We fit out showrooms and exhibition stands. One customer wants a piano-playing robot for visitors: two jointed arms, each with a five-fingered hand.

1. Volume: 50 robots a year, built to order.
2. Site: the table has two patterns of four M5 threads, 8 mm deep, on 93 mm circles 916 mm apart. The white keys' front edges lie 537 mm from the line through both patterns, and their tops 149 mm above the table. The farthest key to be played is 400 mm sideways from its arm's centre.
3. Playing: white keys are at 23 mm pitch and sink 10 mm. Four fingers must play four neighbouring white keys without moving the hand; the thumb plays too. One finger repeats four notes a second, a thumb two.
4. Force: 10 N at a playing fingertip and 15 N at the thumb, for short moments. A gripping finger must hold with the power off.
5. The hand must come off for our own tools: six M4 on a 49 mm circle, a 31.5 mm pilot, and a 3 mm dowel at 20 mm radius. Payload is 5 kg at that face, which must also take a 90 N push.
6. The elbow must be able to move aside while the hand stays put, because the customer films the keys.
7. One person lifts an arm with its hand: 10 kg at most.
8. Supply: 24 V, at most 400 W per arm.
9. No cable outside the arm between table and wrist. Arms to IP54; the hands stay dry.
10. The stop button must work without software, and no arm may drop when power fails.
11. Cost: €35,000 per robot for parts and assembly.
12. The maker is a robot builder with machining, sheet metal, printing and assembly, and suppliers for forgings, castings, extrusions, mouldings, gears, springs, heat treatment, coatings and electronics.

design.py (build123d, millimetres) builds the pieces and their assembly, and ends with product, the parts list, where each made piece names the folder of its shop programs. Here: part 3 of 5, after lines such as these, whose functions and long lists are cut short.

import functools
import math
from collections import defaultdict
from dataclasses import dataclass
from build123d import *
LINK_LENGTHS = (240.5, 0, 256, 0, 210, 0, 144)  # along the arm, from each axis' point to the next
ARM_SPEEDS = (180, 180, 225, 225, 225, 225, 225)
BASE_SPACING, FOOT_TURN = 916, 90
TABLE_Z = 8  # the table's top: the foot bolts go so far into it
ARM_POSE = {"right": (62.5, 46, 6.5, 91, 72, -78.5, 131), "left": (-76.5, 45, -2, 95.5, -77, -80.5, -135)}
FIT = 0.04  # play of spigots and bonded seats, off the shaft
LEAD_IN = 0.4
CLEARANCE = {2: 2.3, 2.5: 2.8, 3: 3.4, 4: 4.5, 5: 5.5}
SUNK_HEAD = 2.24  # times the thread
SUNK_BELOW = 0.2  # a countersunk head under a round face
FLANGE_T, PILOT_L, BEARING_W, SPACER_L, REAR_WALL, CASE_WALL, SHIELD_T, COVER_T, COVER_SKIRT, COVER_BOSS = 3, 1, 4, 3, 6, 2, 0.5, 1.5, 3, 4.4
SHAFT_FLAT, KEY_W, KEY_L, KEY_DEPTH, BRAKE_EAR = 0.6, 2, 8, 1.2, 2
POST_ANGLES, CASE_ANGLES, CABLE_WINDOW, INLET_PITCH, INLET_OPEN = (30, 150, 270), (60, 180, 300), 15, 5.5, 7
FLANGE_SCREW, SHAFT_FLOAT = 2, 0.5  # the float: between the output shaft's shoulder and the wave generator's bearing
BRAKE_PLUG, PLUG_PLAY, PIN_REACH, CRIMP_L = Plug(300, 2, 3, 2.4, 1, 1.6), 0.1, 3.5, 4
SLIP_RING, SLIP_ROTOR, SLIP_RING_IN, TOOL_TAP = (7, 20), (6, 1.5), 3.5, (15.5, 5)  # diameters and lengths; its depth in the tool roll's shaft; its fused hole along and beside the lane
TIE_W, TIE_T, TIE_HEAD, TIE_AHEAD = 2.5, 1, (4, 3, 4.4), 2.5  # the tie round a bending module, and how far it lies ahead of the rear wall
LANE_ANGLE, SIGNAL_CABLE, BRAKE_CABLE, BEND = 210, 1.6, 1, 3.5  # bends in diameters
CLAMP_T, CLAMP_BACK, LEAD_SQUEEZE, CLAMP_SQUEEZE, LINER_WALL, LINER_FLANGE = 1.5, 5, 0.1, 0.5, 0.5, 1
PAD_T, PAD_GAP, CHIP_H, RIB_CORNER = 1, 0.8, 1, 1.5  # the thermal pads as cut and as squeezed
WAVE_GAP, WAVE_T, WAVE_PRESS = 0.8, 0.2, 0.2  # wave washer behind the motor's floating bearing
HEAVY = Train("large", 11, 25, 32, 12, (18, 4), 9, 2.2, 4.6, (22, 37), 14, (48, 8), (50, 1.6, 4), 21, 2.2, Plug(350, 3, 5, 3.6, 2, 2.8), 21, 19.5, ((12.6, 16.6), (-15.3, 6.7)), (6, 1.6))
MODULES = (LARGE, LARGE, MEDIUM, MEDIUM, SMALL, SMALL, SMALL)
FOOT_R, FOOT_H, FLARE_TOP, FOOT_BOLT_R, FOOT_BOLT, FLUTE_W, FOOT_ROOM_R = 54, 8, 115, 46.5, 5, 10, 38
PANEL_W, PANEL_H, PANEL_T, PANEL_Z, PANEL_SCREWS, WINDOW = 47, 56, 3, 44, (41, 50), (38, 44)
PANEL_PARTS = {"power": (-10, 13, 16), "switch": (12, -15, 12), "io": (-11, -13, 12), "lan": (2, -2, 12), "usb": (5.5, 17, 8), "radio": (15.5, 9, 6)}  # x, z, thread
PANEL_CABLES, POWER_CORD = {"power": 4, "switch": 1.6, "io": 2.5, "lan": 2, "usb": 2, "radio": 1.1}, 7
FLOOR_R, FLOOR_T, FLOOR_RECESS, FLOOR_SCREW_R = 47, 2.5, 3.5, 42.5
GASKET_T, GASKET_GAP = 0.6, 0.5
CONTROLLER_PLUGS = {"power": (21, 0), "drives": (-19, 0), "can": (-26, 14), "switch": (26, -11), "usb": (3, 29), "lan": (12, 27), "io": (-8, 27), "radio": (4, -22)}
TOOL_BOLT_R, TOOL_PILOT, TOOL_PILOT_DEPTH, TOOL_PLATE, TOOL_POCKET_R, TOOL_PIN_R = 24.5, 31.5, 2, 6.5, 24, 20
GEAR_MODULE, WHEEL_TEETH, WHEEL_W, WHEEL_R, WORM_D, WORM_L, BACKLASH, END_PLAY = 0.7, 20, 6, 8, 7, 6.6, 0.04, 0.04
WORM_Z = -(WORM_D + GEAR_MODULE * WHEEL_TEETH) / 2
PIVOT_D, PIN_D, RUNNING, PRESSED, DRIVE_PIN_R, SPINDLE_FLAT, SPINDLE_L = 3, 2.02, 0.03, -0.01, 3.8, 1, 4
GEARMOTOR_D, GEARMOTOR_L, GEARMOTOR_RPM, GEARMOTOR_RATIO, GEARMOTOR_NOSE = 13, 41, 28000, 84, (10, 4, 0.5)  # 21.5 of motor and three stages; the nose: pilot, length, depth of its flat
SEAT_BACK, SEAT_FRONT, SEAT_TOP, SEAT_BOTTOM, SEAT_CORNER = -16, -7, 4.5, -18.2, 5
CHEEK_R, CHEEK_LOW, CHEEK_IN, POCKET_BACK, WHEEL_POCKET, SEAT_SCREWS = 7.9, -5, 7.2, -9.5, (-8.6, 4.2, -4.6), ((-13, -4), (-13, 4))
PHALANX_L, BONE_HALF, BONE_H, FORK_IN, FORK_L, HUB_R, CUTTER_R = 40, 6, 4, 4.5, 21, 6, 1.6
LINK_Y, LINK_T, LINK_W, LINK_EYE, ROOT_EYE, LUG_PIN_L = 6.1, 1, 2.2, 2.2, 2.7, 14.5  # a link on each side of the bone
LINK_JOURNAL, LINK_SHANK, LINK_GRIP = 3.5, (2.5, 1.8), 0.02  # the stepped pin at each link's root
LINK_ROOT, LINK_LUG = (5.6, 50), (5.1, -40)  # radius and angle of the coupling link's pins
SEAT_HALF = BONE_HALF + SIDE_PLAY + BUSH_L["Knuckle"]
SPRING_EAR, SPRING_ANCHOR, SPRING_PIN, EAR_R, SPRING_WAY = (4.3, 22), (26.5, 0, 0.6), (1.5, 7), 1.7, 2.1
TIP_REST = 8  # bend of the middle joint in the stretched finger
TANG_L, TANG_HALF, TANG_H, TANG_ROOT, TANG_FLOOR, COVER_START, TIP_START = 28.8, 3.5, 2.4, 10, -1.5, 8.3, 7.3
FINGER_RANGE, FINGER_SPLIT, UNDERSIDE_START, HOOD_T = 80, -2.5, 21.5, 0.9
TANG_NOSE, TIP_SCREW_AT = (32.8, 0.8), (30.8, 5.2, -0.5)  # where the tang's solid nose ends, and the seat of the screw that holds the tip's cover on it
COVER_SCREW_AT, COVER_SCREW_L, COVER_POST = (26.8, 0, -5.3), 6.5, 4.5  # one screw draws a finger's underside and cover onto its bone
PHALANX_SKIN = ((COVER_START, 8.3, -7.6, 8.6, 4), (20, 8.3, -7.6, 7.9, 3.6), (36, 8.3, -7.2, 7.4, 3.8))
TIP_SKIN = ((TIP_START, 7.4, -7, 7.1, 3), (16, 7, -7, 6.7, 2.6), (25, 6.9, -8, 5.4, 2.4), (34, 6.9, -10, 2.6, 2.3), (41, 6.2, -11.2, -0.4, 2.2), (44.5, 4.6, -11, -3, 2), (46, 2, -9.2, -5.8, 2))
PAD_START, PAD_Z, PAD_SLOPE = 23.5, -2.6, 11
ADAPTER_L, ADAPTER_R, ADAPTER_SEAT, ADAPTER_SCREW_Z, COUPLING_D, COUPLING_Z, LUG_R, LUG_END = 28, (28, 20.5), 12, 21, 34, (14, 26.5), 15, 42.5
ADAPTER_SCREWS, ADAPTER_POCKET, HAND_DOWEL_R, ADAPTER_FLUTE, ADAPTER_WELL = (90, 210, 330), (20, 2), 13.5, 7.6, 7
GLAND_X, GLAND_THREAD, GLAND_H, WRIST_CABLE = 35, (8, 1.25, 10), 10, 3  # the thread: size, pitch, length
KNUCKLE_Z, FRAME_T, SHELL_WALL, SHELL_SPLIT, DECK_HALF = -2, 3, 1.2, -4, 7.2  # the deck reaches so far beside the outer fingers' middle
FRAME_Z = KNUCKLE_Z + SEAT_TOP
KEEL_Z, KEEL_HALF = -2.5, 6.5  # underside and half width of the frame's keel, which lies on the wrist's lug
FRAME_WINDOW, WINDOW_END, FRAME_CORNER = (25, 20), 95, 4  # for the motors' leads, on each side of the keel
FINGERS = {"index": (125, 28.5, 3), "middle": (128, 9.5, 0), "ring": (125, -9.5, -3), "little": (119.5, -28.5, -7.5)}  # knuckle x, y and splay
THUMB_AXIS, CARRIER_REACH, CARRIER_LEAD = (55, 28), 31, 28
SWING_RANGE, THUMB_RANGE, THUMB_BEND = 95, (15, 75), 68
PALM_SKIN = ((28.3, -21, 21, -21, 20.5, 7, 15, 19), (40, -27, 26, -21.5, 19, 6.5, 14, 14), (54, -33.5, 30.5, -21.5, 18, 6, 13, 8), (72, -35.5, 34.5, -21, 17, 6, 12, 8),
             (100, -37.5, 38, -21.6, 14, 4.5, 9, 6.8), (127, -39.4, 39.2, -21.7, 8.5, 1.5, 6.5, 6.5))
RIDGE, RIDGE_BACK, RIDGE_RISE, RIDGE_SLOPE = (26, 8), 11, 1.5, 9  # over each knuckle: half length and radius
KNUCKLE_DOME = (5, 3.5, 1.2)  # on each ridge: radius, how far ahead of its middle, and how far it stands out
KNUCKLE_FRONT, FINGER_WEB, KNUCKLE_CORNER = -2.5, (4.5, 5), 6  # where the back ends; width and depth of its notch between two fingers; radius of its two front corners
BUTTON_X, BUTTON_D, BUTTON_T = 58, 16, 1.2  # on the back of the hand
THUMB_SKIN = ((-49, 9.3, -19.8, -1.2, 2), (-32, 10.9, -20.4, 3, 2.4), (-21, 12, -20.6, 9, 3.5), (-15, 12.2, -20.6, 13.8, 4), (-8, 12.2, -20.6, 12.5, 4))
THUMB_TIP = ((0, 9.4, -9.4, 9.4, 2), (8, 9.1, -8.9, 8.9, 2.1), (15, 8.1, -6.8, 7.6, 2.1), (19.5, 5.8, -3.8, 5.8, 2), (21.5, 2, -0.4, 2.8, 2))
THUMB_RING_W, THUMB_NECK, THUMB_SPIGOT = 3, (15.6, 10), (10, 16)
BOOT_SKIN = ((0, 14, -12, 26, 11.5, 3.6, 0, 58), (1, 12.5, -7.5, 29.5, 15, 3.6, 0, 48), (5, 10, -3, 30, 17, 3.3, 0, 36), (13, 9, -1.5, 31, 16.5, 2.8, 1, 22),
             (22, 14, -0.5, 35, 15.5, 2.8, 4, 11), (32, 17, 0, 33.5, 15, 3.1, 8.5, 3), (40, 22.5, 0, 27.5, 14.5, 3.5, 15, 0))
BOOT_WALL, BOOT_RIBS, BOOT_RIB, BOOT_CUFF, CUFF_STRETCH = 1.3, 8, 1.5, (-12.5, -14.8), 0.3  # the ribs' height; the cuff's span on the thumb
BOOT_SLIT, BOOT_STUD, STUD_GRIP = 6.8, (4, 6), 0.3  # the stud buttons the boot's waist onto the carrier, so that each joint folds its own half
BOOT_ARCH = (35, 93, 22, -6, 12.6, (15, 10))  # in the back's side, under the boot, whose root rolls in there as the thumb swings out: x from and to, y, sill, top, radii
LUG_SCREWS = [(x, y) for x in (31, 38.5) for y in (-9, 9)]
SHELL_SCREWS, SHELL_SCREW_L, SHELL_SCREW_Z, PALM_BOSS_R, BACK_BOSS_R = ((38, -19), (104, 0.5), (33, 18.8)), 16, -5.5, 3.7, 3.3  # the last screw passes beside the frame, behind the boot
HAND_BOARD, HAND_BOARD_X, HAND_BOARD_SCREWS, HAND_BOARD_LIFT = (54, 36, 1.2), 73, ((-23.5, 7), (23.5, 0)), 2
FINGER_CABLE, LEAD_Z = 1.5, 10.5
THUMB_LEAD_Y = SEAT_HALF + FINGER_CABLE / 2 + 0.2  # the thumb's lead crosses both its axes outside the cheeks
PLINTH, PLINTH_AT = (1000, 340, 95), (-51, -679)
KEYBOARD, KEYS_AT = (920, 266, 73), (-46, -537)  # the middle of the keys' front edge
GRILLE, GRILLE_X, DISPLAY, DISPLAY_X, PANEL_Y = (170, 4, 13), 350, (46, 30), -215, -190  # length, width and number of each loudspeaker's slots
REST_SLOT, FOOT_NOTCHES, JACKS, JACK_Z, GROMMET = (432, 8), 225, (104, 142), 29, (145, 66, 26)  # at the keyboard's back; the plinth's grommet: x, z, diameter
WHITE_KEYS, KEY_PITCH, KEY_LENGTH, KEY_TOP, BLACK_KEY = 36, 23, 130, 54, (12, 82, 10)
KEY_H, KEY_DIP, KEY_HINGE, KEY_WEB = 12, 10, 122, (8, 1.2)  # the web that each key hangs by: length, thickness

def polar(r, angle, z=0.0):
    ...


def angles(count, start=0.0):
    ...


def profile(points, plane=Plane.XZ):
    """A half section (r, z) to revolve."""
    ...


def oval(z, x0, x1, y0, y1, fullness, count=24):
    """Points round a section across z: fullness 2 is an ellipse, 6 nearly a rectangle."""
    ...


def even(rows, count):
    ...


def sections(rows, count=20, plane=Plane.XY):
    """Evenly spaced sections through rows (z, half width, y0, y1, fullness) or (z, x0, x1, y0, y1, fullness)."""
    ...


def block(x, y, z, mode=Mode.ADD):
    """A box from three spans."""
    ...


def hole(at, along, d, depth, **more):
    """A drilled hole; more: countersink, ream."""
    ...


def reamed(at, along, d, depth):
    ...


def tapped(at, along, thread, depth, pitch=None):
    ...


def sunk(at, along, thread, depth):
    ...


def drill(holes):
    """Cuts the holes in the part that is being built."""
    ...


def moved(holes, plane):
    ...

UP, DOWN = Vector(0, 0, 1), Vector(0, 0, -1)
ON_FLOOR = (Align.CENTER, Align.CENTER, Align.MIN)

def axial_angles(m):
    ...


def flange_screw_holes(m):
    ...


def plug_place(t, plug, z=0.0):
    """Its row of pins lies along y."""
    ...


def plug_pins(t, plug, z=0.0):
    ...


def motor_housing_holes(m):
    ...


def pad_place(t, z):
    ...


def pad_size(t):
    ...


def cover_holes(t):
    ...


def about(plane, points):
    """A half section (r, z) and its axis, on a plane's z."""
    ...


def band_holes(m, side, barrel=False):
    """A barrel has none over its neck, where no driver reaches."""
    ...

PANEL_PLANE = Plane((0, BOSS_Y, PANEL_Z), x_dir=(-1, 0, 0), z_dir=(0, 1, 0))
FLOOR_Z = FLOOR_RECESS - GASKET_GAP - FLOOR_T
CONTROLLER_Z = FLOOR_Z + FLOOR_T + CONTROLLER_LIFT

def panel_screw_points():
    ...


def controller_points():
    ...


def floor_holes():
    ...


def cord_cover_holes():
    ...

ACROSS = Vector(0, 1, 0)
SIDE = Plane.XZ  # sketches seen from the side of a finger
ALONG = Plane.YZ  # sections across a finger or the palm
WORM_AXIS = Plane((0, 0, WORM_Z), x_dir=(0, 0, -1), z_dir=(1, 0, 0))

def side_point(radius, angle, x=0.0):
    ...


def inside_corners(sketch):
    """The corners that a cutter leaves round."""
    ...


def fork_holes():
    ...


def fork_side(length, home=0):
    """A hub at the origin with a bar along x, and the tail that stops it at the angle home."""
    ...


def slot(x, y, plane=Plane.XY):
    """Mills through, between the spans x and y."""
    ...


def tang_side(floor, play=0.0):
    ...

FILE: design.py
def link_pins(knuckle, middle):
    """Where the coupling link's pins lie in the seat."""
    return side_point(*LINK_ROOT), side_point(PHALANX_L, -knuckle) + side_point(LINK_LUG[0], LINK_LUG[1] - knuckle - middle)


def link_length():
    root, lug = link_pins(0, TIP_REST)
    return round((lug - root).length, 1)


def middle_joint(knuckle):
    """The bend that the link gives the middle joint."""
    low, high = -10.0, 125.0
    for _ in range(50):
        root, lug = link_pins(knuckle, (low + high) / 2)
        low, high = ((low + high) / 2, high) if (lug - root).length > link_length() else (low, (low + high) / 2)
    return low


def make_link_pin():
    """Pressed into a cheek from inside. Its journal cannot pass the hole, and the bone's hub stands in front of it: it is captive."""
    (shank, length), head, r = LINK_SHANK, CHEEK_IN - LINK_Y, (LINK_JOURNAL - RUNNING) / 2
    grip = (shank + LINK_GRIP) / 2
    with BuildPart() as pin:
        revolve(profile([(0, 0), (r, 0), (r, head), (grip, head), (grip, head + length - 0.2), (grip - 0.1, head + length), (0, head + length)]))
    return pin.part


def coupling_link_holes():
    return [reamed((x, 0, LINK_T), DOWN, d, LINK_T + 1) for x, d in ((0, LINK_JOURNAL), (link_length(), PIN_D + RUNNING))]


def make_coupling_link():
    with BuildPart() as link:
        with BuildSketch():
            Rectangle(link_length(), LINK_W, align=(Align.MIN, Align.CENTER))
            Circle(ROOT_EYE)
            with Locations((link_length(), 0)):
                Circle(LINK_EYE)
        extrude(amount=LINK_T)
        drill(coupling_link_holes())
    return link.part


def hood(inner, start, end):
    """Covers a joint from the cover's start over the back to the angle end."""
    outer = inner + HOOD_T
    with BuildSketch(SIDE) as shape:
        with BuildLine():
            CenterArc((0, 0), outer, 90, end - 90)
            CenterArc((0, 0), inner, 60, end - 60)
            Line(polar(outer, end), polar(inner, end))
            Polyline((0, outer), (start + 1, outer - 0.5), (start + 1, polar(inner, 60).Y), polar(inner, 60))
        make_face()
    extrude(shape.sketch, BONE_HALF - 0.2, both=True)


@functools.cache
def phalanx_sleeve():
    with BuildPart() as sleeve:
        loft(sections(PHALANX_SKIN, 5, ALONG))
        hood(WHEEL_R + 0.25, COVER_START, 155)
        block((0, PHALANX_L), (-BONE_HALF - 0.1, BONE_HALF + 0.1), (-BONE_H, BONE_H), mode=Mode.SUBTRACT)
        extrude(profile([(0, 0), (FORK_L, 0), (FORK_L, BONE_H + 0.5), (COVER_START, 6.6), (0, 6.6)]), FORK_IN, both=True, mode=Mode.SUBTRACT)
        with BuildSketch(SIDE.offset(LINK_Y), SIDE.offset(-LINK_Y)):
            Polygon((0, FINGER_SPLIT - 0.5), (PHALANX_L, -5.8), (PHALANX_L, -0.8), (0, 6.4), align=None)
        extrude(amount=LINK_T + 0.25, both=True, mode=Mode.SUBTRACT)
        with BuildSketch(SIDE), Locations((PHALANX_L, 0)):
            Circle(TIP_START + 0.3)
        extrude(amount=BONE_HALF + 0.1, both=True, mode=Mode.SUBTRACT)
    return sleeve.part


def make_finger_cover():
    with BuildPart() as cover:
        add(phalanx_sleeve())
        split(bisect_by=Plane.XY.offset(FINGER_SPLIT))
        with BuildSketch(Plane.XY.offset(BONE_H)), Locations(COVER_SCREW_AT[:2]):
            Circle(COVER_POST / 2)
        extrude(amount=-2 * BONE_H)
        drill([hole(COVER_SCREW_AT, UP, 1.7, COVER_SCREW_L + 1, flat=True)])
    return cover.part


def make_finger_underside():
    with BuildPart() as cover:
        add(phalanx_sleeve())
        block((UNDERSIDE_START, PHALANX_L - TIP_START - 0.5), (-10, 10), (-10, FINGER_SPLIT - 0.1), mode=Mode.INTERSECT)
        revolve(*about(Plane(COVER_SCREW_AT), [(0, -3), (2.35, -3), (2.35, 0), (1.25, 0), (1.25, 2), (0, 2)]), mode=Mode.SUBTRACT)
    return cover.part


PAD_PLACE = Pos(PAD_START, 0, PAD_Z) * Rot(0, PAD_SLOPE, 0)


def make_fingertip_cover():
    shank, head = CLEARANCE[2] / 2, SUNK_HEAD
    with BuildPart() as cover:
        loft(sections(TIP_SKIN, 16, ALONG))
        hood(HUB_R + 0.3, TIP_START, 145)
        extrude(profile(tang_side(-10, 0.3), SIDE.offset(-TANG_HALF)), 2 * TANG_HALF + 0.2, dir=-ACROSS, mode=Mode.SUBTRACT)
        block((0, TANG_ROOT + CUTTER_R), (-BONE_HALF - 0.1, BONE_HALF + 0.1), (-10, TANG_H + 0.05), mode=Mode.SUBTRACT)
        extrude(profile([(0, 0), (TANG_L, 0), (TANG_L, TANG_H + 0.3), (TIP_START, 5.5), (0, 6.2)]), SPRING_WAY + 0.2, both=True, mode=Mode.SUBTRACT)
        with Locations(PAD_PLACE):
            block((0, 30), (-10, 10), (-10, 0), mode=Mode.SUBTRACT)
        revolve(*about(Plane(TIP_SCREW_AT, z_dir=ACROSS), [(0, -2), (shank, -2), (shank, shank - head), (head + 0.1, 0.1), (head + 0.1, 3), (0, 3)]), mode=Mode.SUBTRACT)
    return cover.part


def make_fingertip_pad():
    """Its glued face is z = 0."""
    with BuildPart() as pad:
        loft([PAD_PLACE.inverse() * face for face in sections(TIP_SKIN, 16, ALONG)])
        block((0.1, 30), (-10, 10), (-10, 0), mode=Mode.INTERSECT)
    return pad.part


# ======== Thumb ========
BEND_FORK = Plane((CARRIER_REACH, CARRIER_LEAD, 0), x_dir=(0, -1, 0), z_dir=(-1, 0, 0))  # the second fork in the carrier


def carrier_holes():
    return moved(fork_holes(), Plane.XY.rotated((180, 0, 0))) + moved(fork_holes(), BEND_FORK) + [hole((CARRIER_REACH, 0, HUB_R), DOWN, BOOT_STUD[0], 2 * HUB_R + 0.5)]


def make_thumb_carrier():
    """Two forks at right angles: one holds the wheel of the swing, the other that of the bend."""
    with BuildPart() as carrier:
        with BuildSketch(SIDE) as side:
            add(fork_side(CARRIER_REACH))
            with Locations((CARRIER_REACH + BONE_H, 0)):
                Rectangle(2 * BONE_H, 2 * BONE_HALF, align=(Align.MAX, Align.CENTER))
            fillet(inside_corners(side), CUTTER_R)
        extrude(amount=BONE_HALF, both=True)
        extrude(BEND_FORK * (SIDE * fork_side(CARRIER_LEAD, THUMB_RANGE[0])), BONE_HALF, both=True)
        slot((-12, FORK_L), (-FORK_IN, FORK_IN))
        slot((-12, CARRIER_LEAD - BONE_HALF), (-FORK_IN, FORK_IN), BEND_FORK)
        drill(carrier_holes())
    return carrier.part


def thumb_lead():
    """The slanted plane in which the bend motor's lead runs to the bend axis, and its corners there."""
    start, beside = -math.hypot(SEAT_BACK - GEARMOTOR_L + 5, WORM_Z), (GEARMOTOR_D + FINGER_CABLE) / 2
    return Rot(0, -math.degrees(math.asin(WORM_Z / start)), 0), [(start, GEARMOTOR_D / 2), (start + 5, beside), (SEAT_BACK - 5, THUMB_LEAD_Y), (0, THUMB_LEAD_Y)]


def make_thumb_shell():
    (d, length), (neck_d, neck_l), end, bore = THUMB_SPIGOT, THUMB_NECK, THUMB_SKIN[0][0], GEARMOTOR_D / 2 + 0.3
    slant, lead = thumb_lead()
    with BuildPart() as shell:
        loft(sections(THUMB_SKIN, 16, ALONG))
        revolve(*about(WORM_AXIS, [(0, end - length), (d / 2, end - length), (d / 2, end - neck_l), (neck_d / 2, end - neck_l), (neck_d / 2, end), (0, end)]))
        revolve(*about(WORM_AXIS, [(0, end - length + 2), (d / 2 - 1.5, end - length + 2), (d / 2 - 1.5, end - neck_l + 1.5), (bore, end - neck_l + 1.5), (bore, 0), (0, 0)]), mode=Mode.SUBTRACT)
        with BuildSketch(ALONG) as room:
            with Locations((0, (SEAT_TOP + SEAT_BOTTOM - 0.3) / 2)):
                Rectangle(2 * SEAT_HALF + 0.6, SEAT_TOP - SEAT_BOTTOM + 0.3)
            fillet(room.vertices().group_by(Axis.Y)[0], SEAT_CORNER)
        extrude(amount=SEAT_BACK - 1, mode=Mode.SUBTRACT)
        way = profile([(lead[0][0] - 2, 0), *[(x, y + FINGER_CABLE / 2 + 0.25) for x, y in ((lead[0][0] - 2, lead[1][1]), *lead[1:])], (0, 0)], Plane.XY)  # of the motor's lead
        extrude(slant * way, FINGER_CABLE / 2 + 0.4, both=True, mode=Mode.SUBTRACT)
        drill([sunk((x, y, SEAT_TOP + 2), DOWN, 2, 3) for x, y in SEAT_SCREWS] + [hole((x, y, SEAT_TOP + 2.3), UP, 5.1, 8) for x, y in SEAT_SCREWS])
    return shell.part


def thumb_ring_section():
    bore, r = THUMB_NECK[0] / 2 + 0.1, THUMB_SKIN[0][1] + 0.2
    return [(bore, 0), (r, 0), (r, THUMB_RING_W - 0.3), (r - 0.3, THUMB_RING_W), (bore, THUMB_RING_W)]


def make_thumb_ring():
    with BuildPart() as part:
        revolve(profile(thumb_ring_section()))
    return part.part


def thumb_tip_socket():
    (mouth, step), (r, depth) = ((d / 2 + 0.05, length - THUMB_RING_W + 0.3) for d, length in (THUMB_NECK, THUMB_SPIGOT))
    return [(0, 0), (mouth, 0), (mouth, step), (r, step), (r, depth), (1.5, depth + 3), (0, depth + 3)]


def make_thumb_tip():
    with BuildPart() as tip:
        loft(sections(THUMB_TIP, 12))
        revolve(profile(thumb_tip_socket()), mode=Mode.SUBTRACT)
    return tip.part


def carrier_place(hand, swing):
    """In the swing's seat. The right hand's carrier is turned over."""
    return Rot(0, swing, 0) * Rot(180 * (hand > 0), 0, 0)


@functools.cache
def boot_form(wall=0.0, points=96):
    """A bellows from the palm's side round the swing axis and down to its cuff on the thumb. With a wall: the room inside."""
    _, half, z0, z1, fullness = THUMB_SKIN[-2]
    thumb, grown = BEND_FORK.location * Rot(0, -THUMB_BEND, 0), BOOT_WALL - CUFF_STRETCH
    cuff = [(*(thumb * Pos(x, 0, (z0 + z1) / 2)).position, (z1 - z0) / 2 + grown, half + grown, fullness, 90 - THUMB_BEND, 0) for x in BOOT_CUFF]
    rims, normals, wires = [], [], []
    for x, y, outward, length, width, fullness, pitch, roll in even([*BOOT_SKIN, *cuff], 3 * BOOT_RIBS + 6):
        plane = Plane(Pos(x, y, -outward) * Rot(0, 0, pitch) * Rot(0, roll, 0) * ALONG.location)
        rims.append([plane.from_local_coords(p) for p in oval(0, -length, length, -width, width, fullness, points)])
        normals.append(plane.z_dir)
    for i, rim in enumerate(rims):
        rise = BOOT_RIB * (i % 3 > 0 and 1 <= i // 3 <= BOOT_RIBS) - wall
        onward = [b - a for a, b in zip(rims[i - 1], rims[i + 1])] if 0 < i < len(rims) - 1 else [normals[i]] * points
        ribbed = [p + (rim[(k + 1) % points] - rim[k - 1]).cross(onward[k]).normalized() * rise for k, p in enumerate(rim)]
        wires.append(Wire([Edge.make_spline(ribbed[1:] + ribbed[:1], periodic=True, parameters=list(range(points + 1)))]))
    return Solid.make_loft(wires, ruled=True)


def boot_seat():
    """The right palm, which the boot's lip just clears; its root reaches in under the arch, and is slit for the seat's cheeks and the thumb's lead."""
    with BuildPart() as palm:
        add(palm_skin(1, -0.5))
        block((BOOT_ARCH[0] + 5, BOOT_ARCH[1] - 0.5), (THUMB_AXIS[1], 60), (0.5, 30), mode=Mode.SUBTRACT)
        with Locations((*THUMB_AXIS, 0)):
            for slit in ((-SEAT_HALF - 0.4, 0.4 - CHEEK_IN), (CHEEK_IN - 0.4, THUMB_LEAD_Y + FINGER_CABLE)):
                block(slit, (-2, BOOT_SLIT), (-1, 12))
    return (thumb_root(1) * carrier_place(1, SWING_RANGE)).inverse() * palm.part


@functools.cache
def boot_room():
    """The stud stands in it, on the outer wall."""
    r, length = (BOOT_STUD[0] + STUD_GRIP) / 2, BOOT_STUD[1]
    with BuildPart() as room:
        add(boot_form(BOOT_WALL))
        revolve(*about(Plane((CARRIER_REACH, 0, -HUB_R), x_dir=(1, 0, 0)), [(0, -12), (r + 1.3, -12), (r + 0.8, 0), (r, 0), (r, length - 2), (r - 0.8, length), (0, length)]), mode=Mode.SUBTRACT)
    return room.part


@functools.cache
def make_thumb_boot():
    """The ribbed ball of the thumb, in silicone of 20 Shore A. It shuts both of the thumb's joints in, and folds as they move."""
    outside, inside = boot_form().faces(), boot_room().faces()
    ends, mouths = (faces.filter_by(GeomType.PLANE).sort_by(SortBy.AREA)[-2:] for faces in (outside, inside))
    with BuildPart() as boot:
        add(Solid(Shell([*(outside - ends), *(inside - mouths), *[Face(end.outer_wire(), [mouth.outer_wire()]) for end, mouth in zip(ends, mouths)]])))
        add(boot_seat(), mode=Mode.SUBTRACT)
    return boot.part


def make_left(piece, plane=Plane.XZ):
    """The left hand's piece from the right hand's."""
    with BuildPart() as left:
        mirror(piece, plane)
    return left.part


# ======== Palm and wrist ========
def knuckle(finger, hand):
    x, y, splay = FINGERS[finger]
    return Pos(x, hand * y, KNUCKLE_Z) * Rot(0, 0, hand * splay)


def thumb_root(hand):
    return Pos(THUMB_AXIS[0], hand * THUMB_AXIS[1], KNUCKLE_Z) * Rot(0, 0, hand * 90)


def seat_places(hand):
    return [*[knuckle(f, hand) for f in FINGERS], thumb_root(hand)]


def knuckle_line(x, hand, half=SEAT_HALF, outer=SEAT_HALF):
    """Across the four seats, x ahead of their knuckles, from the index finger to the little one."""
    spans = ((outer, -half), (half, -half), (half, -half), (half, -outer))
    return [tuple((knuckle(f, hand) * Pos(x, hand * y, 0)).position)[:2] for f, span in zip(FINGERS, spans) for y in span]


def board_screw_points():
    return [(HAND_BOARD_X + x, y) for x, y in HAND_BOARD_SCREWS]


def shell_screw_points(hand):
    return [(x, hand * y) for x, y in SHELL_SCREWS]


def palm_frame_holes(hand):
    top = FRAME_Z + FRAME_T
    return [*[sunk((place * Pos(x, y, SEAT_TOP + FRAME_T)).position, DOWN, 2, FRAME_T + 1) for place in seat_places(hand) for x, y in SEAT_SCREWS],
            *[sunk((x, y, top), DOWN, 2.5, top - KEEL_Z + 1) for x, y in LUG_SCREWS],
            *[hole((x, y, top), DOWN, 2.6, top - (KEEL_Z if abs(y) < KEEL_HALF else FRAME_Z) + 1) for x, y in shell_screw_points(hand)[:-1]],
            *[tapped((x, y, top), DOWN, 2, 4) for x, y in board_screw_points()]]


def frame_keel(hand):
    """From the lug past the thumb's seat to a cross bar close behind the fingers' seats."""
    bar = [(WINDOW_END, 32), (108, 32), (108.5, 20), (111.5, 15), (111.5, 5), (108.5, 0), (108, -12), (104, -18), (102, -32), (WINDOW_END, -32)]
    corners = [(27, 14), (41, 14), (46, KEEL_HALF), (WINDOW_END, KEEL_HALF), *bar, (WINDOW_END, -KEEL_HALF), (70, -KEEL_HALF), (48, -14), (27, -14)]
    with BuildSketch() as keel:
        Polygon(*[(x, hand * y) for x, y in corners[::-hand]], align=None)
        fillet(inside_corners(keel), FRAME_CORNER)
    return Pos(0, 0, KEEL_Z) * keel.sketch


def make_palm_frame(hand):
    """A deck for the five seats on a deep keel, which carries the fingers' load to the wrist."""
    notch = THUMB_AXIS[1] + POCKET_BACK - 0.7
    thumb_side = [(27, 14), (43, 14), (47.5, notch), (WINDOW_END, notch), (WINDOW_END, 33)]
    other_side = [(76, -30), (66, -29), (60, -22.5), (35.5, -21.4), (30, -14), (27, -14)]
    corners = [*[(x, hand * y) for x, y in thumb_side], *knuckle_line(POCKET_BACK, hand, outer=DECK_HALF), *[(x, hand * y) for x, y in other_side]]
    length, width = FRAME_WINDOW
    with BuildPart() as frame:
        with BuildSketch(Plane.XY.offset(FRAME_Z)):
            Polygon(*corners[::-hand], align=None)
            for way in (1, -1):  # rounds the inside corners
                offset(amount=way * CUTTER_R)
        extrude(amount=FRAME_T)
        extrude(frame_keel(hand), FRAME_Z - KEEL_Z)
        with BuildSketch(Plane.XY.offset(KEEL_Z)):
            with Locations((WINDOW_END - length / 2, 0)), GridLocations(0, 2 * KEEL_HALF + width, 1, 2):
                RectangleRounded(length, width, FRAME_CORNER)
            with Locations((31, 0)):
                SlotOverall(22, 7.5)
        extrude(amount=FRAME_Z + FRAME_T - KEEL_Z, mode=Mode.SUBTRACT)
        drill(palm_frame_holes(hand))
    return frame.part


def ahead(x, hand):
    """All that lies ahead of a line across the knuckles."""
    line = knuckle_line(x, hand, 8)
    corners = [(line[0][0], hand * 60), *line, (line[-1][0], -hand * 60), (160, -hand * 60), (160, hand * 60)]
    return profile(corners, Plane.XY)


@functools.cache
def palm_skin(hand, wall=0.0):
    """Round at the wrist, it widens and thins toward the knuckles under an arched back. With a wall: the room inside."""
    rows = [(x, y0 + wall, y1 - wall, z0 + wall, z1 - wall, fall, upper - wall, lower - wall) for x, y0, y1, z0, z1, fall, upper, lower in PALM_SKIN]
    with BuildPart() as skin:
        for x, y0, y1, z0, z1, fall, upper, lower in even([(rows[0][0] - wall / 3, *rows[0][1:]), *rows[1:]], 10):
            y0, y1 = sorted((hand * y0, hand * y1))
            with BuildSketch(ALONG.offset(x)) as section:
                with BuildLine():
                    Polyline((y0, z1 - fall), (y0, z0), (y1, z0), (y1, z1 - fall))
                    ThreePointArc((y1, z1 - fall), ((y0 + y1) / 2, z1), (y0, z1 - fall))
                make_face()
                fillet(section.vertices().group_by(Axis.Y)[-1], upper)
                fillet(section.vertices().group_by(Axis.Y)[0], lower)
        loft()
    return skin.part


def on_back(hand, x, y):
    """The plane that touches the back of the hand there."""
    at, normal = max(palm_skin(hand).find_intersection_points(Axis((x, y, 0), UP)), key=lambda hit: hit[0].Z)
    return Plane(at, x_dir=ACROSS.cross(normal), z_dir=normal)


def knuckle_ridges(hand):
    with BuildPart() as ridge:
        with BuildSketch():
            Ellipse(*RIDGE)
            split(bisect_by=Plane.XZ)
        revolve(axis=Axis.X)
        radius, forward, proud = KNUCKLE_DOME
        with Locations((forward, 0, RIDGE[1] + proud - radius)):
            Sphere(radius, rotation=(0, 90, 0))
    spots = [(on_back(hand, *tuple((knuckle(f, hand) * Pos(-RIDGE_BACK, 0)).position)[:2]).origin, splay) for f, (_, _, splay) in FINGERS.items()]
    return [Pos(at + UP * (RIDGE_RISE - RIDGE[1])) * Rot(0, 0, hand * splay) * Rot(0, RIDGE_SLOPE, 0) * ridge.part for at, splay in spots]


def button_seat(hand):
    return on_back(hand, BUTTON_X, 0).offset(-BUTTON_T / 2)

def hand_shell(hand, front, span, boss_feet, boss_r, ridges=()):
    with BuildPart() as room:
        add(palm_skin(hand, SHELL_WALL))
        extrude(ahead(front - SHELL_WALL, hand), 40, both=True, mode=Mode.SUBTRACT)
        with Locations(*[(x, y, foot) for (x, y), foot in zip(shell_screw_points(hand), boss_feet)]):
            Cylinder(boss_r, 40, align=ON_FLOOR, mode=Mode.SUBTRACT)
    with BuildPart() as shell:
        add([palm_skin(hand), *ridges])
        extrude(ahead(front, hand), 40, both=True, mode=Mode.SUBTRACT)
        add(room.part, mode=Mode.SUBTRACT)
        for finger in FINGERS:
            inner = 11.5 if finger in ("middle", "ring") else SEAT_HALF + 0.3
            with BuildSketch(Plane(knuckle(finger, hand) * ALONG.location)) as gate:
                with Locations((0, (CHEEK_R + SEAT_BOTTOM) / 2)):
                    Rectangle(2 * inner, CHEEK_R - SEAT_BOTTOM + 0.6)
                fillet(gate.vertices().group_by(Axis.Y)[0], SEAT_CORNER)
            extrude(amount=POCKET_BACK - 3, both=True, mode=Mode.SUBTRACT)
            with Locations(knuckle(finger, hand)):
                block((POCKET_BACK, 5), (-BONE_HALF - 0.2, BONE_HALF + 0.2), (0, WHEEL_R + HOOD_T + 0.5), mode=Mode.SUBTRACT)
        with Locations(thumb_root(hand)):
            block((SEAT_FRONT, 40), (hand * (SEAT_HALF + 0.3), -hand * (THUMB_LEAD_Y + FINGER_CABLE)), (-40, 0), mode=Mode.SUBTRACT)
        x0, x1, y, sill, top, radii = BOOT_ARCH
        with BuildSketch(Plane.XZ.offset(-hand * y)) as arch:
            Polygon((x0, sill), (x1, sill), (x1, top), (x0, top), align=None)
            for x, radius in zip((x0, x1), radii):
                fillet(arch.vertices().sort_by_distance((x, top, 0))[0], radius)
        extrude(amount=-hand * 20, mode=Mode.SUBTRACT)
        block((0, 160), (-60, 60), span, mode=Mode.INTERSECT)
    return shell.part


@functools.cache
def make_back_shell(hand):
    seat, r, front, deck = button_seat(hand), BUTTON_D / 2 + 0.2, knuckle_line(KNUCKLE_FRONT, hand), FRAME_Z + FRAME_T
    with BuildPart() as shell:
        add(hand_shell(hand, KNUCKLE_FRONT, (SHELL_SPLIT + 0.1, 40), (deck, deck, SHELL_SPLIT - 1), BACK_BOSS_R, knuckle_ridges(hand)))
        with BuildSketch(Plane.XY.offset(SHELL_SPLIT)), Locations(*[(Vector(a) + Vector(b)) / 2 for a, b in zip(front[1::2], front[2::2])]):
            SlotOverall(2 * FINGER_WEB[1], FINGER_WEB[0])
        extrude(amount=40, mode=Mode.SUBTRACT)
        for finger, side in (("index", hand), ("little", -hand)):
            with BuildSketch(knuckle(finger, hand) * Pos(KNUCKLE_FRONT + 1, side * (SEAT_HALF + 2.5))):
                Rectangle(2 * KNUCKLE_CORNER, 2 * KNUCKLE_CORNER)
                with Locations((-KNUCKLE_CORNER, -side * KNUCKLE_CORNER)):
                    Circle(KNUCKLE_CORNER, mode=Mode.SUBTRACT)
            extrude(amount=20, both=True, mode=Mode.SUBTRACT)
        revolve(*about(seat, [(0, -SHELL_WALL), (r + 1, -SHELL_WALL), (r + 1, 0), (0, 0)]))
        revolve(*about(seat, [(0, -3), (1.5, -3), (1.5, 0), (r, 0), (r, 3), (0, 3)]), mode=Mode.SUBTRACT)
        drill([hole((x, y, deck), UP, 1.7, 5.6, flat=True) for x, y in shell_screw_points(hand)] + [hole((*shell_screw_points(hand)[-1], deck), DOWN, 2.5, 12, flat=True)])
    return shell.part


def make_hand_button():
    with BuildPart() as button:
        Cylinder(BUTTON_D / 2, BUTTON_T, align=ON_FLOOR)
        fillet(button.edges().sort_by(Axis.Z)[-1], BUTTON_T / 2)
    return button.part


@functools.cache
def make_palm_shell(hand):
    beside = GEARMOTOR_D / 2 + 0.3
    with BuildPart() as shell:
        add(hand_shell(hand, SEAT_FRONT - 0.5, (-40, SHELL_SPLIT - 0.1), (-30, -30, -30), PALM_BOSS_R))
        with Locations(*[(x, y, SHELL_SPLIT - 1) for x, y in shell_screw_points(hand)[:-1]]):
            Cylinder(PALM_BOSS_R, FRAME_Z - SHELL_SPLIT + 1, align=ON_FLOOR)
        with Locations((*shell_screw_points(hand)[-1], SHELL_SPLIT - 1)):
            Cylinder(BACK_BOSS_R, 1.1, align=ON_FLOOR)
        for finger in ("middle", "ring"):  # the front boss passes between their motors
            with Locations(knuckle(finger, hand) * Pos(SEAT_BACK, 0, WORM_Z)):
                block((-GEARMOTOR_L, 0), (-beside, beside), (-beside, 20), mode=Mode.SUBTRACT)
        extrude(frame_keel(hand), FRAME_Z - KEEL_Z + 1, mode=Mode.SUBTRACT)
        drill([hole((x, y, -30), UP, d, 30 + top, flat=True) for x, y in shell_screw_points(hand) for d, top in ((4.7, SHELL_SCREW_Z), (2.5, FRAME_Z + 1))])
        drill([hole((GLAND_X, 0, -30), UP, 11, 15, flat=True)])  # passes the wrist cable's plug and gland
    return shell.part


def make_tapping_screw(length):
    with BuildPart() as screw:
        revolve(profile([(0, -length), (0.2, -length), (1.1, 1.76 - length), (1.1, 0), (2.1, 0), (2.1, 1.06), (1.4, 1.83), (0, 1.83)]))
        for x, y in ((1, 0.25), (0.25, 1)):
            block((-x, x), (-y, y), (0.85, 2), mode=Mode.SUBTRACT)
    return screw.part


def make_hand_board():
    with BuildPart() as board:
        with BuildSketch():
            Rectangle(*HAND_BOARD[:2])
            with Locations(*HAND_BOARD_SCREWS):
                Circle(1.1, mode=Mode.SUBTRACT)
        extrude(amount=HAND_BOARD[2])
    return board.part


def adapter_section():
    pilot, bore, c, z = (TOOL_PILOT - FIT) / 2, COUPLING_D / 2, LEAD_IN, 0.3 - TOOL_PILOT_DEPTH
    (rim, neck), (pocket, floor) = ADAPTER_R, ADAPTER_POCKET
    return [(0, z), (pilot - c, z), (pilot, z + c), (pilot, 0), (rim - c, 0), (rim, c), (rim, ADAPTER_SEAT), (neck, ADAPTER_L),
            (bore + c, ADAPTER_L), (bore, ADAPTER_L - c), (bore, COUPLING_Z[0]), (pocket / 2, COUPLING_Z[0]), (pocket / 2, floor), (0, floor)]


GLAND_PORT = Plane((-LUG_R, 0, GLAND_X), z_dir=(-1, 0, 0))


def adapter_holes():
    rim, head = ADAPTER_R[0] - 2, ADAPTER_R[1] - SUNK_BELOW
    return [*[hole(polar(TOOL_BOLT_R, a, ADAPTER_SEAT), DOWN, CLEARANCE[4], ADAPTER_SEAT + 0.2) for a in angles(6)],
            hole(polar(TOOL_PIN_R, 90), UP, 3.1, 4), reamed((HAND_DOWEL_R, 0, COUPLING_Z[0]), DOWN, 3, 7),
            *[hole(polar(rim, a, ADAPTER_SCREW_Z), polar(-1, a), ADAPTER_WELL, rim - head) for a in ADAPTER_SCREWS],
            *[sunk(polar(head, a, ADAPTER_SCREW_Z), polar(-1, a), 3, 4) for a in ADAPTER_SCREWS]]


def make_wrist_adapter():
    """Tapers from the flange to the hand; its bolts stand in flutes."""
    with BuildPart() as adapter:
        revolve(profile(adapter_section()))
        with BuildSketch(Plane.XY.offset(ADAPTER_SEAT)), PolarLocations(TOOL_BOLT_R + 5, 6):
            SlotCenterToCenter(10, ADAPTER_FLUTE)
        extrude(amount=ADAPTER_L, mode=Mode.SUBTRACT)
        drill(adapter_holes())
    return adapter.part


def coupling_section():
    r, c = (COUPLING_D - FIT) / 2, LEAD_IN
    return [(0, COUPLING_Z[0]), (r - c, COUPLING_Z[0]), (r, COUPLING_Z[0] + c), (r, COUPLING_Z[1]), (LUG_R, COUPLING_Z[1]), (LUG_R, LUG_END), (0, LUG_END)]


def coupling_holes():
    """The wrist cable's gland sits in the lug, so the hand comes off with its cable."""
    thread, pitch, _ = GLAND_THREAD
    return [*[tapped((KEEL_Z, y, x), (-1, 0, 0), 2.5, 5.5) for x, y in LUG_SCREWS], *[tapped(polar(COUPLING_D / 2, a, ADAPTER_SCREW_Z), polar(-1, a), 3, 8.5) for a in ADAPTER_SCREWS],
            hole((HAND_DOWEL_R, 0, COUPLING_Z[0]), UP, 3.1, 4), tapped(GLAND_PORT.origin, (1, 0, 0), thread, LUG_R + KEEL_Z + 2 * pitch, pitch)]


def make_wrist_coupling():
    with BuildPart() as coupling:
        revolve(profile(coupling_section()))
        block((KEEL_Z, 20), (-20, 20), (COUPLING_Z[1], LUG_END), mode=Mode.SUBTRACT)
        drill(coupling_holes())
    return coupling.part


# ======== Keyboard and plinth: the keyboard's origin is under the middle of the keys' front edge, the plinth's under its own middle ========
KEYS_W = WHITE_KEYS * KEY_PITCH


def make_plinth():
    with BuildPart() as plinth:
        Box(*PLINTH, align=ON_FLOOR)
        Box(PLINTH[0] - 24, PLINTH[1] - 24, PLINTH[2] - 12, align=ON_FLOOR, mode=Mode.SUBTRACT)
        with Locations(Plane.XZ.offset(PLINTH[1] / 2)), Locations(GROMMET[:2]):
            Cylinder(GROMMET[2] / 2, 3)
            Hole(GROMMET[2] / 2 - 3, 14)
    return plinth.part


def make_keyboard_case():
    width, depth, height = KEYBOARD
    with BuildPart() as case:
        with BuildSketch(Plane.XY.offset(18)), Locations((0, 4 - depth / 2)):
            RectangleRounded(width, depth, 24)
        extrude(amount=height - 18)
        fillet(case.edges().group_by(Axis.Z)[-1], 12)
        with BuildSketch(), Locations((0, 4 - depth / 2)):
            RectangleRounded(width - 20, depth - 14, 24)
        extrude(amount=18)
        extrude(profile([(-KEY_LENGTH, height), (5, KEY_TOP - 6), (5, height + 1), (-KEY_LENGTH, height + 1)], Plane.YZ), width, both=True, mode=Mode.SUBTRACT)
        block((-KEYS_W / 2 - 1, KEYS_W / 2 + 1), (-KEY_LENGTH, 10), (KEY_TOP - KEY_H - KEY_DIP, height), mode=Mode.SUBTRACT)
        with BuildSketch(Plane.XY.offset(height)), Locations((0, -KEY_LENGTH - 52)):
            RectangleRounded(510, 80, 8)
        extrude(amount=-1.5, mode=Mode.SUBTRACT)
        with BuildSketch(Plane.XY.offset(height - 1.5)), Locations((20, -KEY_LENGTH - 60)), GridLocations(34, 22, 12, 2):
            Rectangle(14, 8)
        extrude(amount=2)
        with BuildSketch(Plane.XY.offset(height)):
            with Locations((-GRILLE_X, PANEL_Y), (GRILLE_X, PANEL_Y)), GridLocations(0, 2 * GRILLE[1], 1, GRILLE[2]):
                Rectangle(*GRILLE[:2])
            with Locations((DISPLAY_X, PANEL_Y)):
                Rectangle(*DISPLAY)
        extrude(amount=-2.5, mode=Mode.SUBTRACT)
        with BuildSketch(Plane.XZ.offset(depth - 4)):
            with Locations((0, height)):
                Rectangle(*REST_SLOT, align=(Align.CENTER, Align.MAX))
            with GridLocations(FOOT_NOTCHES, 0, 3, 1):
                Rectangle(14, 24)
            with Locations(*[(x, JACK_Z) for x in JACKS]):
                Circle(4)
        extrude(amount=-16, mode=Mode.SUBTRACT)
    return case.part


def key_x(key):
    """The middle of a white key, counted from the lowest."""
    return KEYS_W / 2 - (key + 0.5) * KEY_PITCH


def make_key_spine():
    with BuildPart() as spine:
        block((-KEYS_W / 2, KEYS_W / 2), (-KEY_LENGTH, -KEY_HINGE - KEY_WEB[0] / 2), (KEY_TOP - KEY_H - KEY_DIP, KEY_TOP))
        with Locations((0, -KEY_HINGE - KEY_WEB[0] / 4, KEY_TOP - KEY_WEB[1] / 2)), GridLocations(KEY_PITCH, 0, WHITE_KEYS, 1):
            Box(KEY_PITCH - 1, KEY_WEB[0] / 2, KEY_WEB[1])
    return spine.part


def make_white_key():
    """It hangs on the spine by a thin web, which bends and brings it back."""
    half = (KEY_PITCH - 1) / 2
    with BuildPart() as key:
        block((-half, half), (KEY_WEB[0] / 2 - KEY_HINGE, 0), (KEY_TOP - KEY_H, KEY_TOP))
        block((-half, half), (-KEY_HINGE, 0), (KEY_TOP - KEY_WEB[1], KEY_TOP))
    return key.part


def make_black_keys():
    width, length, height = BLACK_KEY
    with BuildPart() as keys:
        block((-KEYS_W / 2, KEYS_W / 2), (-KEY_LENGTH, 2 - KEY_LENGTH), (KEY_TOP, KEY_TOP + height))
        with Locations(*[(KEYS_W / 2 - (k + 1) * KEY_PITCH, length / 2 - KEY_LENGTH, KEY_TOP) for k in range(WHITE_KEYS - 1) if k % 7 not in (2, 6)]):
            Box(width, length, height, align=ON_FLOOR)
    return keys.part


# ======== Putting it together ========
places, bodies = defaultdict(list), defaultdict(list, frame=[])
joins, joints, couples, loops, stops, springs, bends, drives, tools, harness, order, mounted = ([] for _ in range(12))
FLIP = Rot(0, 180, 0)


def put(piece, place, body):
    places[piece].append(place)
    bodies[body].append(f"{piece}-{len(places[piece])}")
    return bodies[body][-1]


def copies(piece, shape):
    return [shape.__class__(shape.wrapped.Moved(place.wrapped)) for place in places[piece]]


def point(place, at=(0, 0, 0)):
    return [round(v, 4) for v in (place * Pos(Vector(at))).position]


def way(place, direction):
    return [round(v, 6) for v in ((place * Pos(Vector(direction))).position - place.position)]


def step(names, place, direction, travel):
    return {"put": [names] if isinstance(names, str) else list(names), "from": way(place, direction), "travel": travel}


def group(name, first, *steps):
    return {"group": name, "steps": [{"put": [first] if isinstance(first, str) else list(first)}, *steps]}


def hinge(name, on, moves, place, axis, span=None):
    joints.append({"name": name, "type": "hinge", "on": on, "moves": moves, "at": point(place), "axis": way(place, axis), **({"range": list(span)} if span else {})})


def screw_in(piece, place, holes, body, travel=14):
    """A screw in each hole; those that come the same way go in together."""
    steps = {}
    for h in holes:
        name = put(piece, place * Plane(h["at"], z_dir=-h["along"]).location, body)
        steps.setdefault(tuple(round(v, 3) for v in h["along"]), step([], place, -h["along"], travel))["put"].append(name)
    return list(steps.values())


def heads(points, along):
    return [hole(p, along, 0, 0) for p in points]


def on(body, place, *corners):
    return [(body, Vector(point(place, corner))) for corner in corners]


def cable(d, finish, corners):
    """Lays a cable straight from corner to corner, with each corner rounded."""
    legs = [(b - a).normalized() for (_, a), (_, b) in zip(corners, corners[1:])]
    through = [(*corners[0], legs[0])]
    for (body, at), before, after in zip(corners[1:], legs, legs[1:]):
        half = math.radians(before.get_angle(after)) / 2
        reach = BEND * d * math.tan(half)
        crown = [(at + (after - before).normalized() * BEND * d * (1 / math.cos(half) - 1), (before + after).normalized())] if half > 0.5 else []
        through += [(body, *spot) for spot in ((at - before * reach, before), *crown, (at + after * reach, after))]
    lay(d, finish, [*through, (*corners[-1], legs[-1])])


def lay(d, finish, through):
    kept = [through[0]]
    for spot in through[1:]:
        if (spot[1] - kept[-1][1]).dot(spot[2]) > 0.4 * d:
            kept.append(spot)
    harness.append({"d": d, "finish": f"{finish} rubber", "through": [[body, [round(v, 3) for v in at], [round(v, 3) for v in along]] for body, at, along in kept]})


def sunk_name(d, length):
    return f"Countersunk screw M{d}x{length}"


def cap_name(d, length):
    return f"Cap screw M{d}x{length}"


def pad_name(t):
    return "Thermal pad {:g}x{:g}".format(*pad_size(t))


def band_screw(m):
    return sunk_name(m.screw, 8 if m.screw == 3 else 6)


def bearing(name, place, inner_body, outer_body):
    return put(f"{name} inner ring", place, inner_body), put(f"{name} outer ring", place, outer_body)


def fit_band(m, side, place, body, barrel=False):
    """The circle of radial screws between a link and a reducer ring, and the band over it."""
    return screw_in(band_screw(m), place, band_holes(m, side, barrel), body), put(f"Band {m.name}", place * Pos(0, 0, side * m.band_w), body)


def build_module(axis, k, at, turned, fixed, moving):
    """One joint module, built and run in aside. at: its place; turned: that of its output."""
    m, rotor_body = MODULES[k], f"{axis} rotor"
    t, size = m.train, m.name
    shaft_bearing, out_bearing = ("Bearing 6705", "Bearing 6701") if t is HEAVY else ("Bearing 6703", "Bearing 679")
    housing, rear, stator, cover = (put(f"{name} {size}", at, fixed) for name in ("Motor housing", "Rear housing", "Stator", "Module cover"))
    seal, brake, dust_seal = (put(f"{name} {t.name}", at, fixed) for name in ("Shaft seal", "Brake", "Dust seal"))
    dust_wall = put(f"Dust wall {size}", at * Pos(0, 0, t.dust_back), fixed)
    motor_plug, brake_plug = put(f"Motor plug {t.name}", at * plug_place(t, t.motor_plug, t.wall_back) * FLIP, fixed), put("Brake plug", at * plug_place(t, BRAKE_PLUG, t.brake_back) * FLIP, fixed)
    shield = put(f"Shield plate {size}", at * Pos(0, 0, t.wall_z), fixed)
    board = put(f"Drive board {t.name}", at * Pos(0, 0, t.board_z) * FLIP, fixed)
    sockets = [put(f"Pin socket {plug.pin}", at * Pos(p) * FLIP, fixed) for plug in (t.motor_plug, BRAKE_PLUG) for p in plug_pins(t, plug, t.board_z - t.board[1])]
    shaft, spacer, disc, motor_disc = (put(f"{name} {t.name}", at, rotor_body) for name in ("Motor shaft", "Rotor spacer", "Brake disc", "Motor encoder ring"))
    rotor, cam = (put(f"{name} {size}", at, rotor_body) for name in ("Rotor", "Wave generator"))
    key = put("Rotor key", at * Pos(0, t.shaft_d / 2 - KEY_DEPTH, t.key_z), rotor_body)
    fixed_ring = put(f"Reducer fixed ring {size}", at, fixed)
    out_ring, spline, output = (put(f"{name} {size}", turned, moving) for name in ("Reducer output ring", "Flexspline", "Output shaft"))
    joint_disc, liner = put(f"Joint encoder ring {t.name}", turned, moving), put("Bore liner short" if k == 6 else f"Bore liner {t.name}", turned, moving)
    o_rings = [put(f"O-ring {m.seal}", at * Pos(0, 0, side * (t.ring - 0.4)), body) for side, body in ((-1, fixed), (1, moving))]
    sleeves = [put(f"Lead sleeve {t.name}", at * Pos(p), fixed) for p in plug_pins(t, t.motor_plug, t.wall_back)]
    washer = put(f"Wave washer {t.name}", at * Pos(0, 0, t.wall_z - BEARING_W - WAVE_GAP / 2), fixed)
    pad = put(pad_name(t), at * pad_place(t, t.cover_z + t.board[2] - CHIP_H - PAD_GAP), fixed)
    clamp = put(f"Lead clamp {t.name}", at * Rot(0, 0, LANE_ANGLE) * Pos(t.onward_r - CLAMP_BACK - CLAMP_T / 2, 0, t.lane_z) * Plane.YZ.location, fixed)
    posts = [put(f"Board standoff {t.name}", at * Pos(polar(t.post_r, a, t.wall_back - BRAKE_EAR)) * FLIP, fixed) for a in POST_ANGLES]
    locating, floating = (bearing(shaft_bearing, at * Pos(0, 0, z), rotor_body, fixed) for z in (t.chamber_z, t.wall_z - BEARING_W))
    in_cam, in_shaft = (bearing(out_bearing, at * Pos(0, 0, z), moving, rotor_body) for z in (t.shaft_front + 1, t.steady_z))
    joins.extend([*pair, "press"] for pair in ((stator, housing), (seal, housing), *[(sleeve, rear) for sleeve in sleeves], (key, shaft), (liner, output), (dust_seal, dust_wall),
                                               (locating[0], shaft), (floating[0], shaft), (in_cam[1], cam), (in_shaft[1], shaft), (motor_disc, shaft), (joint_disc, output)))
    joins.extend([*pair, "glue"] for pair in ((shield, rear), (motor_plug, rear), (brake_plug, brake), (dust_wall, brake), (pad, cover), (clamp, board),
                                              (locating[1], housing), (rotor, shaft), (cam, shaft),  # retaining compound; key and flat carry the torque
                                              (disc, shaft)))  # only the hub is bonded on the flat; the disc floats on it
    joins.extend([socket, board, "solder"] for socket in sockets)
    in_bore = [step(liner, at, UP, 75)]
    if k == 6:  # the tool roll makes two whole turns, too many for leads to twist
        slip_ring = [put(name, at * Pos(0, 0, t.out_back + SLIP_RING_IN), body) for name, body in (("Slip ring", moving), ("Slip ring rotor", fixed))]
        joins.append([slip_ring[0], output, "glue"])
        in_bore.append(step(slip_ring, at, DOWN, 30))
    steps = [step(stator, at, DOWN, 40), step(seal, at, DOWN, 40),
             group(rotor_body, shaft, step(in_shaft, at, DOWN, 10), step(locating, at, UP, 25), step(key, at, ACROSS, 6), step(rotor, at, DOWN, 45), step(spacer, at, DOWN, 30), step(floating, at, DOWN, 25)),
             step(f"@{rotor_body}", at, DOWN, 60),
             group(f"{axis} rear", rear, step(sleeves, at, UP, 10), step(shield, at, UP, 10), step(washer, at, UP, 10)),
             step(f"@{axis} rear", at, DOWN, 30),
             *screw_in(sunk_name(2, 5), at, [h for h in motor_housing_holes(m) if "countersink" in h], fixed),
             step(o_rings[0], at, UP, 25),
             group(f"{axis} reducer", [fixed_ring, out_ring, spline, cam], step(in_cam, at, UP, 15)), step(f"@{axis} reducer", at, UP, 30),
             *screw_in(cap_name(m.case_screw, 8), at, heads([polar(m.case_circle, a, t.flange_back) for a in axial_angles(m)], UP), fixed, 60),
             step(o_rings[1], at, UP, 10),
             group(f"{axis} output", output, *in_bore), step(f"@{axis} output", at, UP, 75), *screw_in(sunk_name(FLANGE_SCREW, 8), turned, flange_screw_holes(m), moving),
             step([brake, disc], at, DOWN, 30), step(posts, at, DOWN, 30), step([motor_plug, brake_plug], at, DOWN, 30),
             group(f"{axis} dust wall", dust_wall, step(dust_seal, at, DOWN, 10)), step(f"@{axis} dust wall", at, DOWN, 20),
             step(motor_disc, at, DOWN, 20), step(joint_disc, at, DOWN, 20),
             group(f"{axis} board", board, step(sockets, at, DOWN, 5)), step(f"@{axis} board", at, DOWN, 15), step(clamp, at, DOWN, 10),
             group(f"{axis} cover", cover, step(pad, at, UP, 10)), step(f"@{axis} cover", at, DOWN, 15),
             *screw_in(sunk_name(2, 10), at, cover_holes(t), fixed)]
    if k % 2:  # drawn tight when the leads are plugged in, just before the module goes into its barrel
        tie = put(f"Cable tie {size}", at * Pos(0, 0, t.wall_z + TIE_AHEAD), fixed)
        joins.append([tie, housing, "tie"])
        steps.append({"put": [tie], "in_place": "tied"})
    order.append(group(axis, housing, *steps))
    for d, finish, plug, start in ((t.phase_lead, "blue", t.motor_plug, t.rotor_back - 1.5), (BRAKE_CABLE, "white", BRAKE_PLUG, t.brake_back + 0.1)):
        for p in plug_pins(t, plug):
            cable(d, finish, on(fixed, at, p + UP * start, p + UP * (t.board_z + CRIMP_L)))
    hinge(rotor_body, fixed, rotor_body, at, UP)
    couples.append({"follows": rotor_body, "drive": axis, "ratio": -m.ratio, "between": [cam, spline], "unit": True})
    drives.append({"joint": axis, "by": [stator, rotor], "rated": m.rated, "peak": m.peak, "speed": ARM_SPEEDS[k], "brake": True})


def build_base(side, at):
    base, floor, panel = put("Base", at, "frame"), at * Pos(0, 0, FLOOR_Z), at * PANEL_PLANE.offset(GASKET_GAP).location
    board, squeezed = at * Pos(0, 0, CONTROLLER_Z), Pos(0, 0, (GASKET_GAP - GASKET_T) / 2)
    plate = put("Connector panel", panel, "frame")
    names = {"power": "Power socket", "switch": "Power switch", "io": "Stop and IO socket", "lan": "Ethernet socket", "usb": "USB socket", "radio": "Antenna jack"}
    sockets = {key: put(names[key], panel * Pos(x, y, PANEL_T), "frame") for key, (x, y, d) in PANEL_PARTS.items()}
    o_rings = [put(f"O-ring {d}", panel * Pos(x, y, PANEL_T + 0.4), "frame") for x, y, d in PANEL_PARTS.values()]
    plug, antenna = (put(name, panel * Pos(*PANEL_PARTS[key][:2], PANEL_T), "frame") for name, key in (("Power plug", "power"), ("Antenna", "radio")))
    joins.extend([[plug, sockets["power"], "press"], [antenna, sockets["radio"], "press"]])  # each is pushed on and held by its coupling nut
    order.append(group(
        f"{side} foot", base,
        group(f"{side} controller", put("Base floor", floor, "frame"),
              step([put("Controller standoff", floor * Pos(p + UP * FLOOR_T), "frame") for p in controller_points()], at, UP, 10),
              step(put("Controller board", board, "frame"), at, UP, 10),
              *screw_in(cap_name(2.5, 6), board, heads([p + UP * 1.6 for p in controller_points()], DOWN), "frame")),
        step(put("Floor gasket", floor * Pos(0, 0, FLOOR_T) * squeezed, "frame"), at, DOWN, 10), step(f"@{side} controller", at, DOWN, 25),
        *screw_in(sunk_name(2.5, 6), floor, floor_holes()[:4], "frame"),
        step(put("Panel gasket", at * PANEL_PLANE.location * squeezed, "frame"), panel, UP, 10), step(plate, panel, UP, 20), step(o_rings, panel, UP, 10), step(sockets.values(), panel, UP, 25),
        *screw_in(cap_name(2.5, 8), panel, heads([p + UP * PANEL_T for p in panel_screw_points()], DOWN), "frame"),
        step([plug, antenna], panel, UP, 15)))
    order.append(step(f"@{side} foot", at, UP, 50))
    bolts = screw_in(cap_name(FOOT_BOLT, FOOT_H + TABLE_Z), at, heads([polar(FOOT_BOLT_R, a, FOOT_H) for a in angles(4, 45)], DOWN), "frame", 20)
    order.extend(bolts)
    order.extend([step(put("Cord cover", at, "frame"), at, ACROSS, 60), *screw_in(cap_name(2.5, 6), at, cord_cover_holes(), "frame")])
    mounted.extend([base, *bolts[0]["put"]])
    for key, (x, y, _) in PANEL_PARTS.items():
        d = PANEL_CABLES[key]
        rise = max(PANEL_Z + y - CONTROLLER_Z, 7 * d)
        cable(d, "black", on("frame", panel, (x, y, PANEL_T - 12), (x, y, PANEL_T - 12 - 2.5 * d)) + on("frame", board, *[(*CONTROLLER_PLUGS[key], z) for z in (rise, 1.6)]))
    x, y, _ = PANEL_PARTS["power"]
    cable(POWER_CORD, "black", on("frame", panel, (x, y, PANEL_T + 36), (x, y, 68), (x, -PANEL_Z, 68)))  # down through the table
    return base


def arm_frames(side):
    """The base's place, then each link's."""
    frames = [Pos(BASE_SPACING / 2 * (1 if side == "left" else -1), 0, TABLE_Z) * Rot(0, 0, -FOOT_TURN)]
    for k, (length, angle) in enumerate(zip(LINK_LENGTHS, ARM_POSE[side])):
        frames.append(frames[-1] * Pos(0, 0, length) * (Rot(0, angle, 0) if k % 2 else Rot(0, 0, angle)))
    return frames


LINK_NAMES = ("Shoulder housing", "Upper arm", "Elbow housing", "Forearm", "Wrist housing", "Wrist tube")


def inlet_way(t, d, side):
    """In a module's coordinates: x of a lead's contact on the board, y at which the lead comes up behind the module, and y of the contact's mouth."""
    return side * INLET_PITCH, t.inlet_r + BEND * d + 1, t.inlet_r
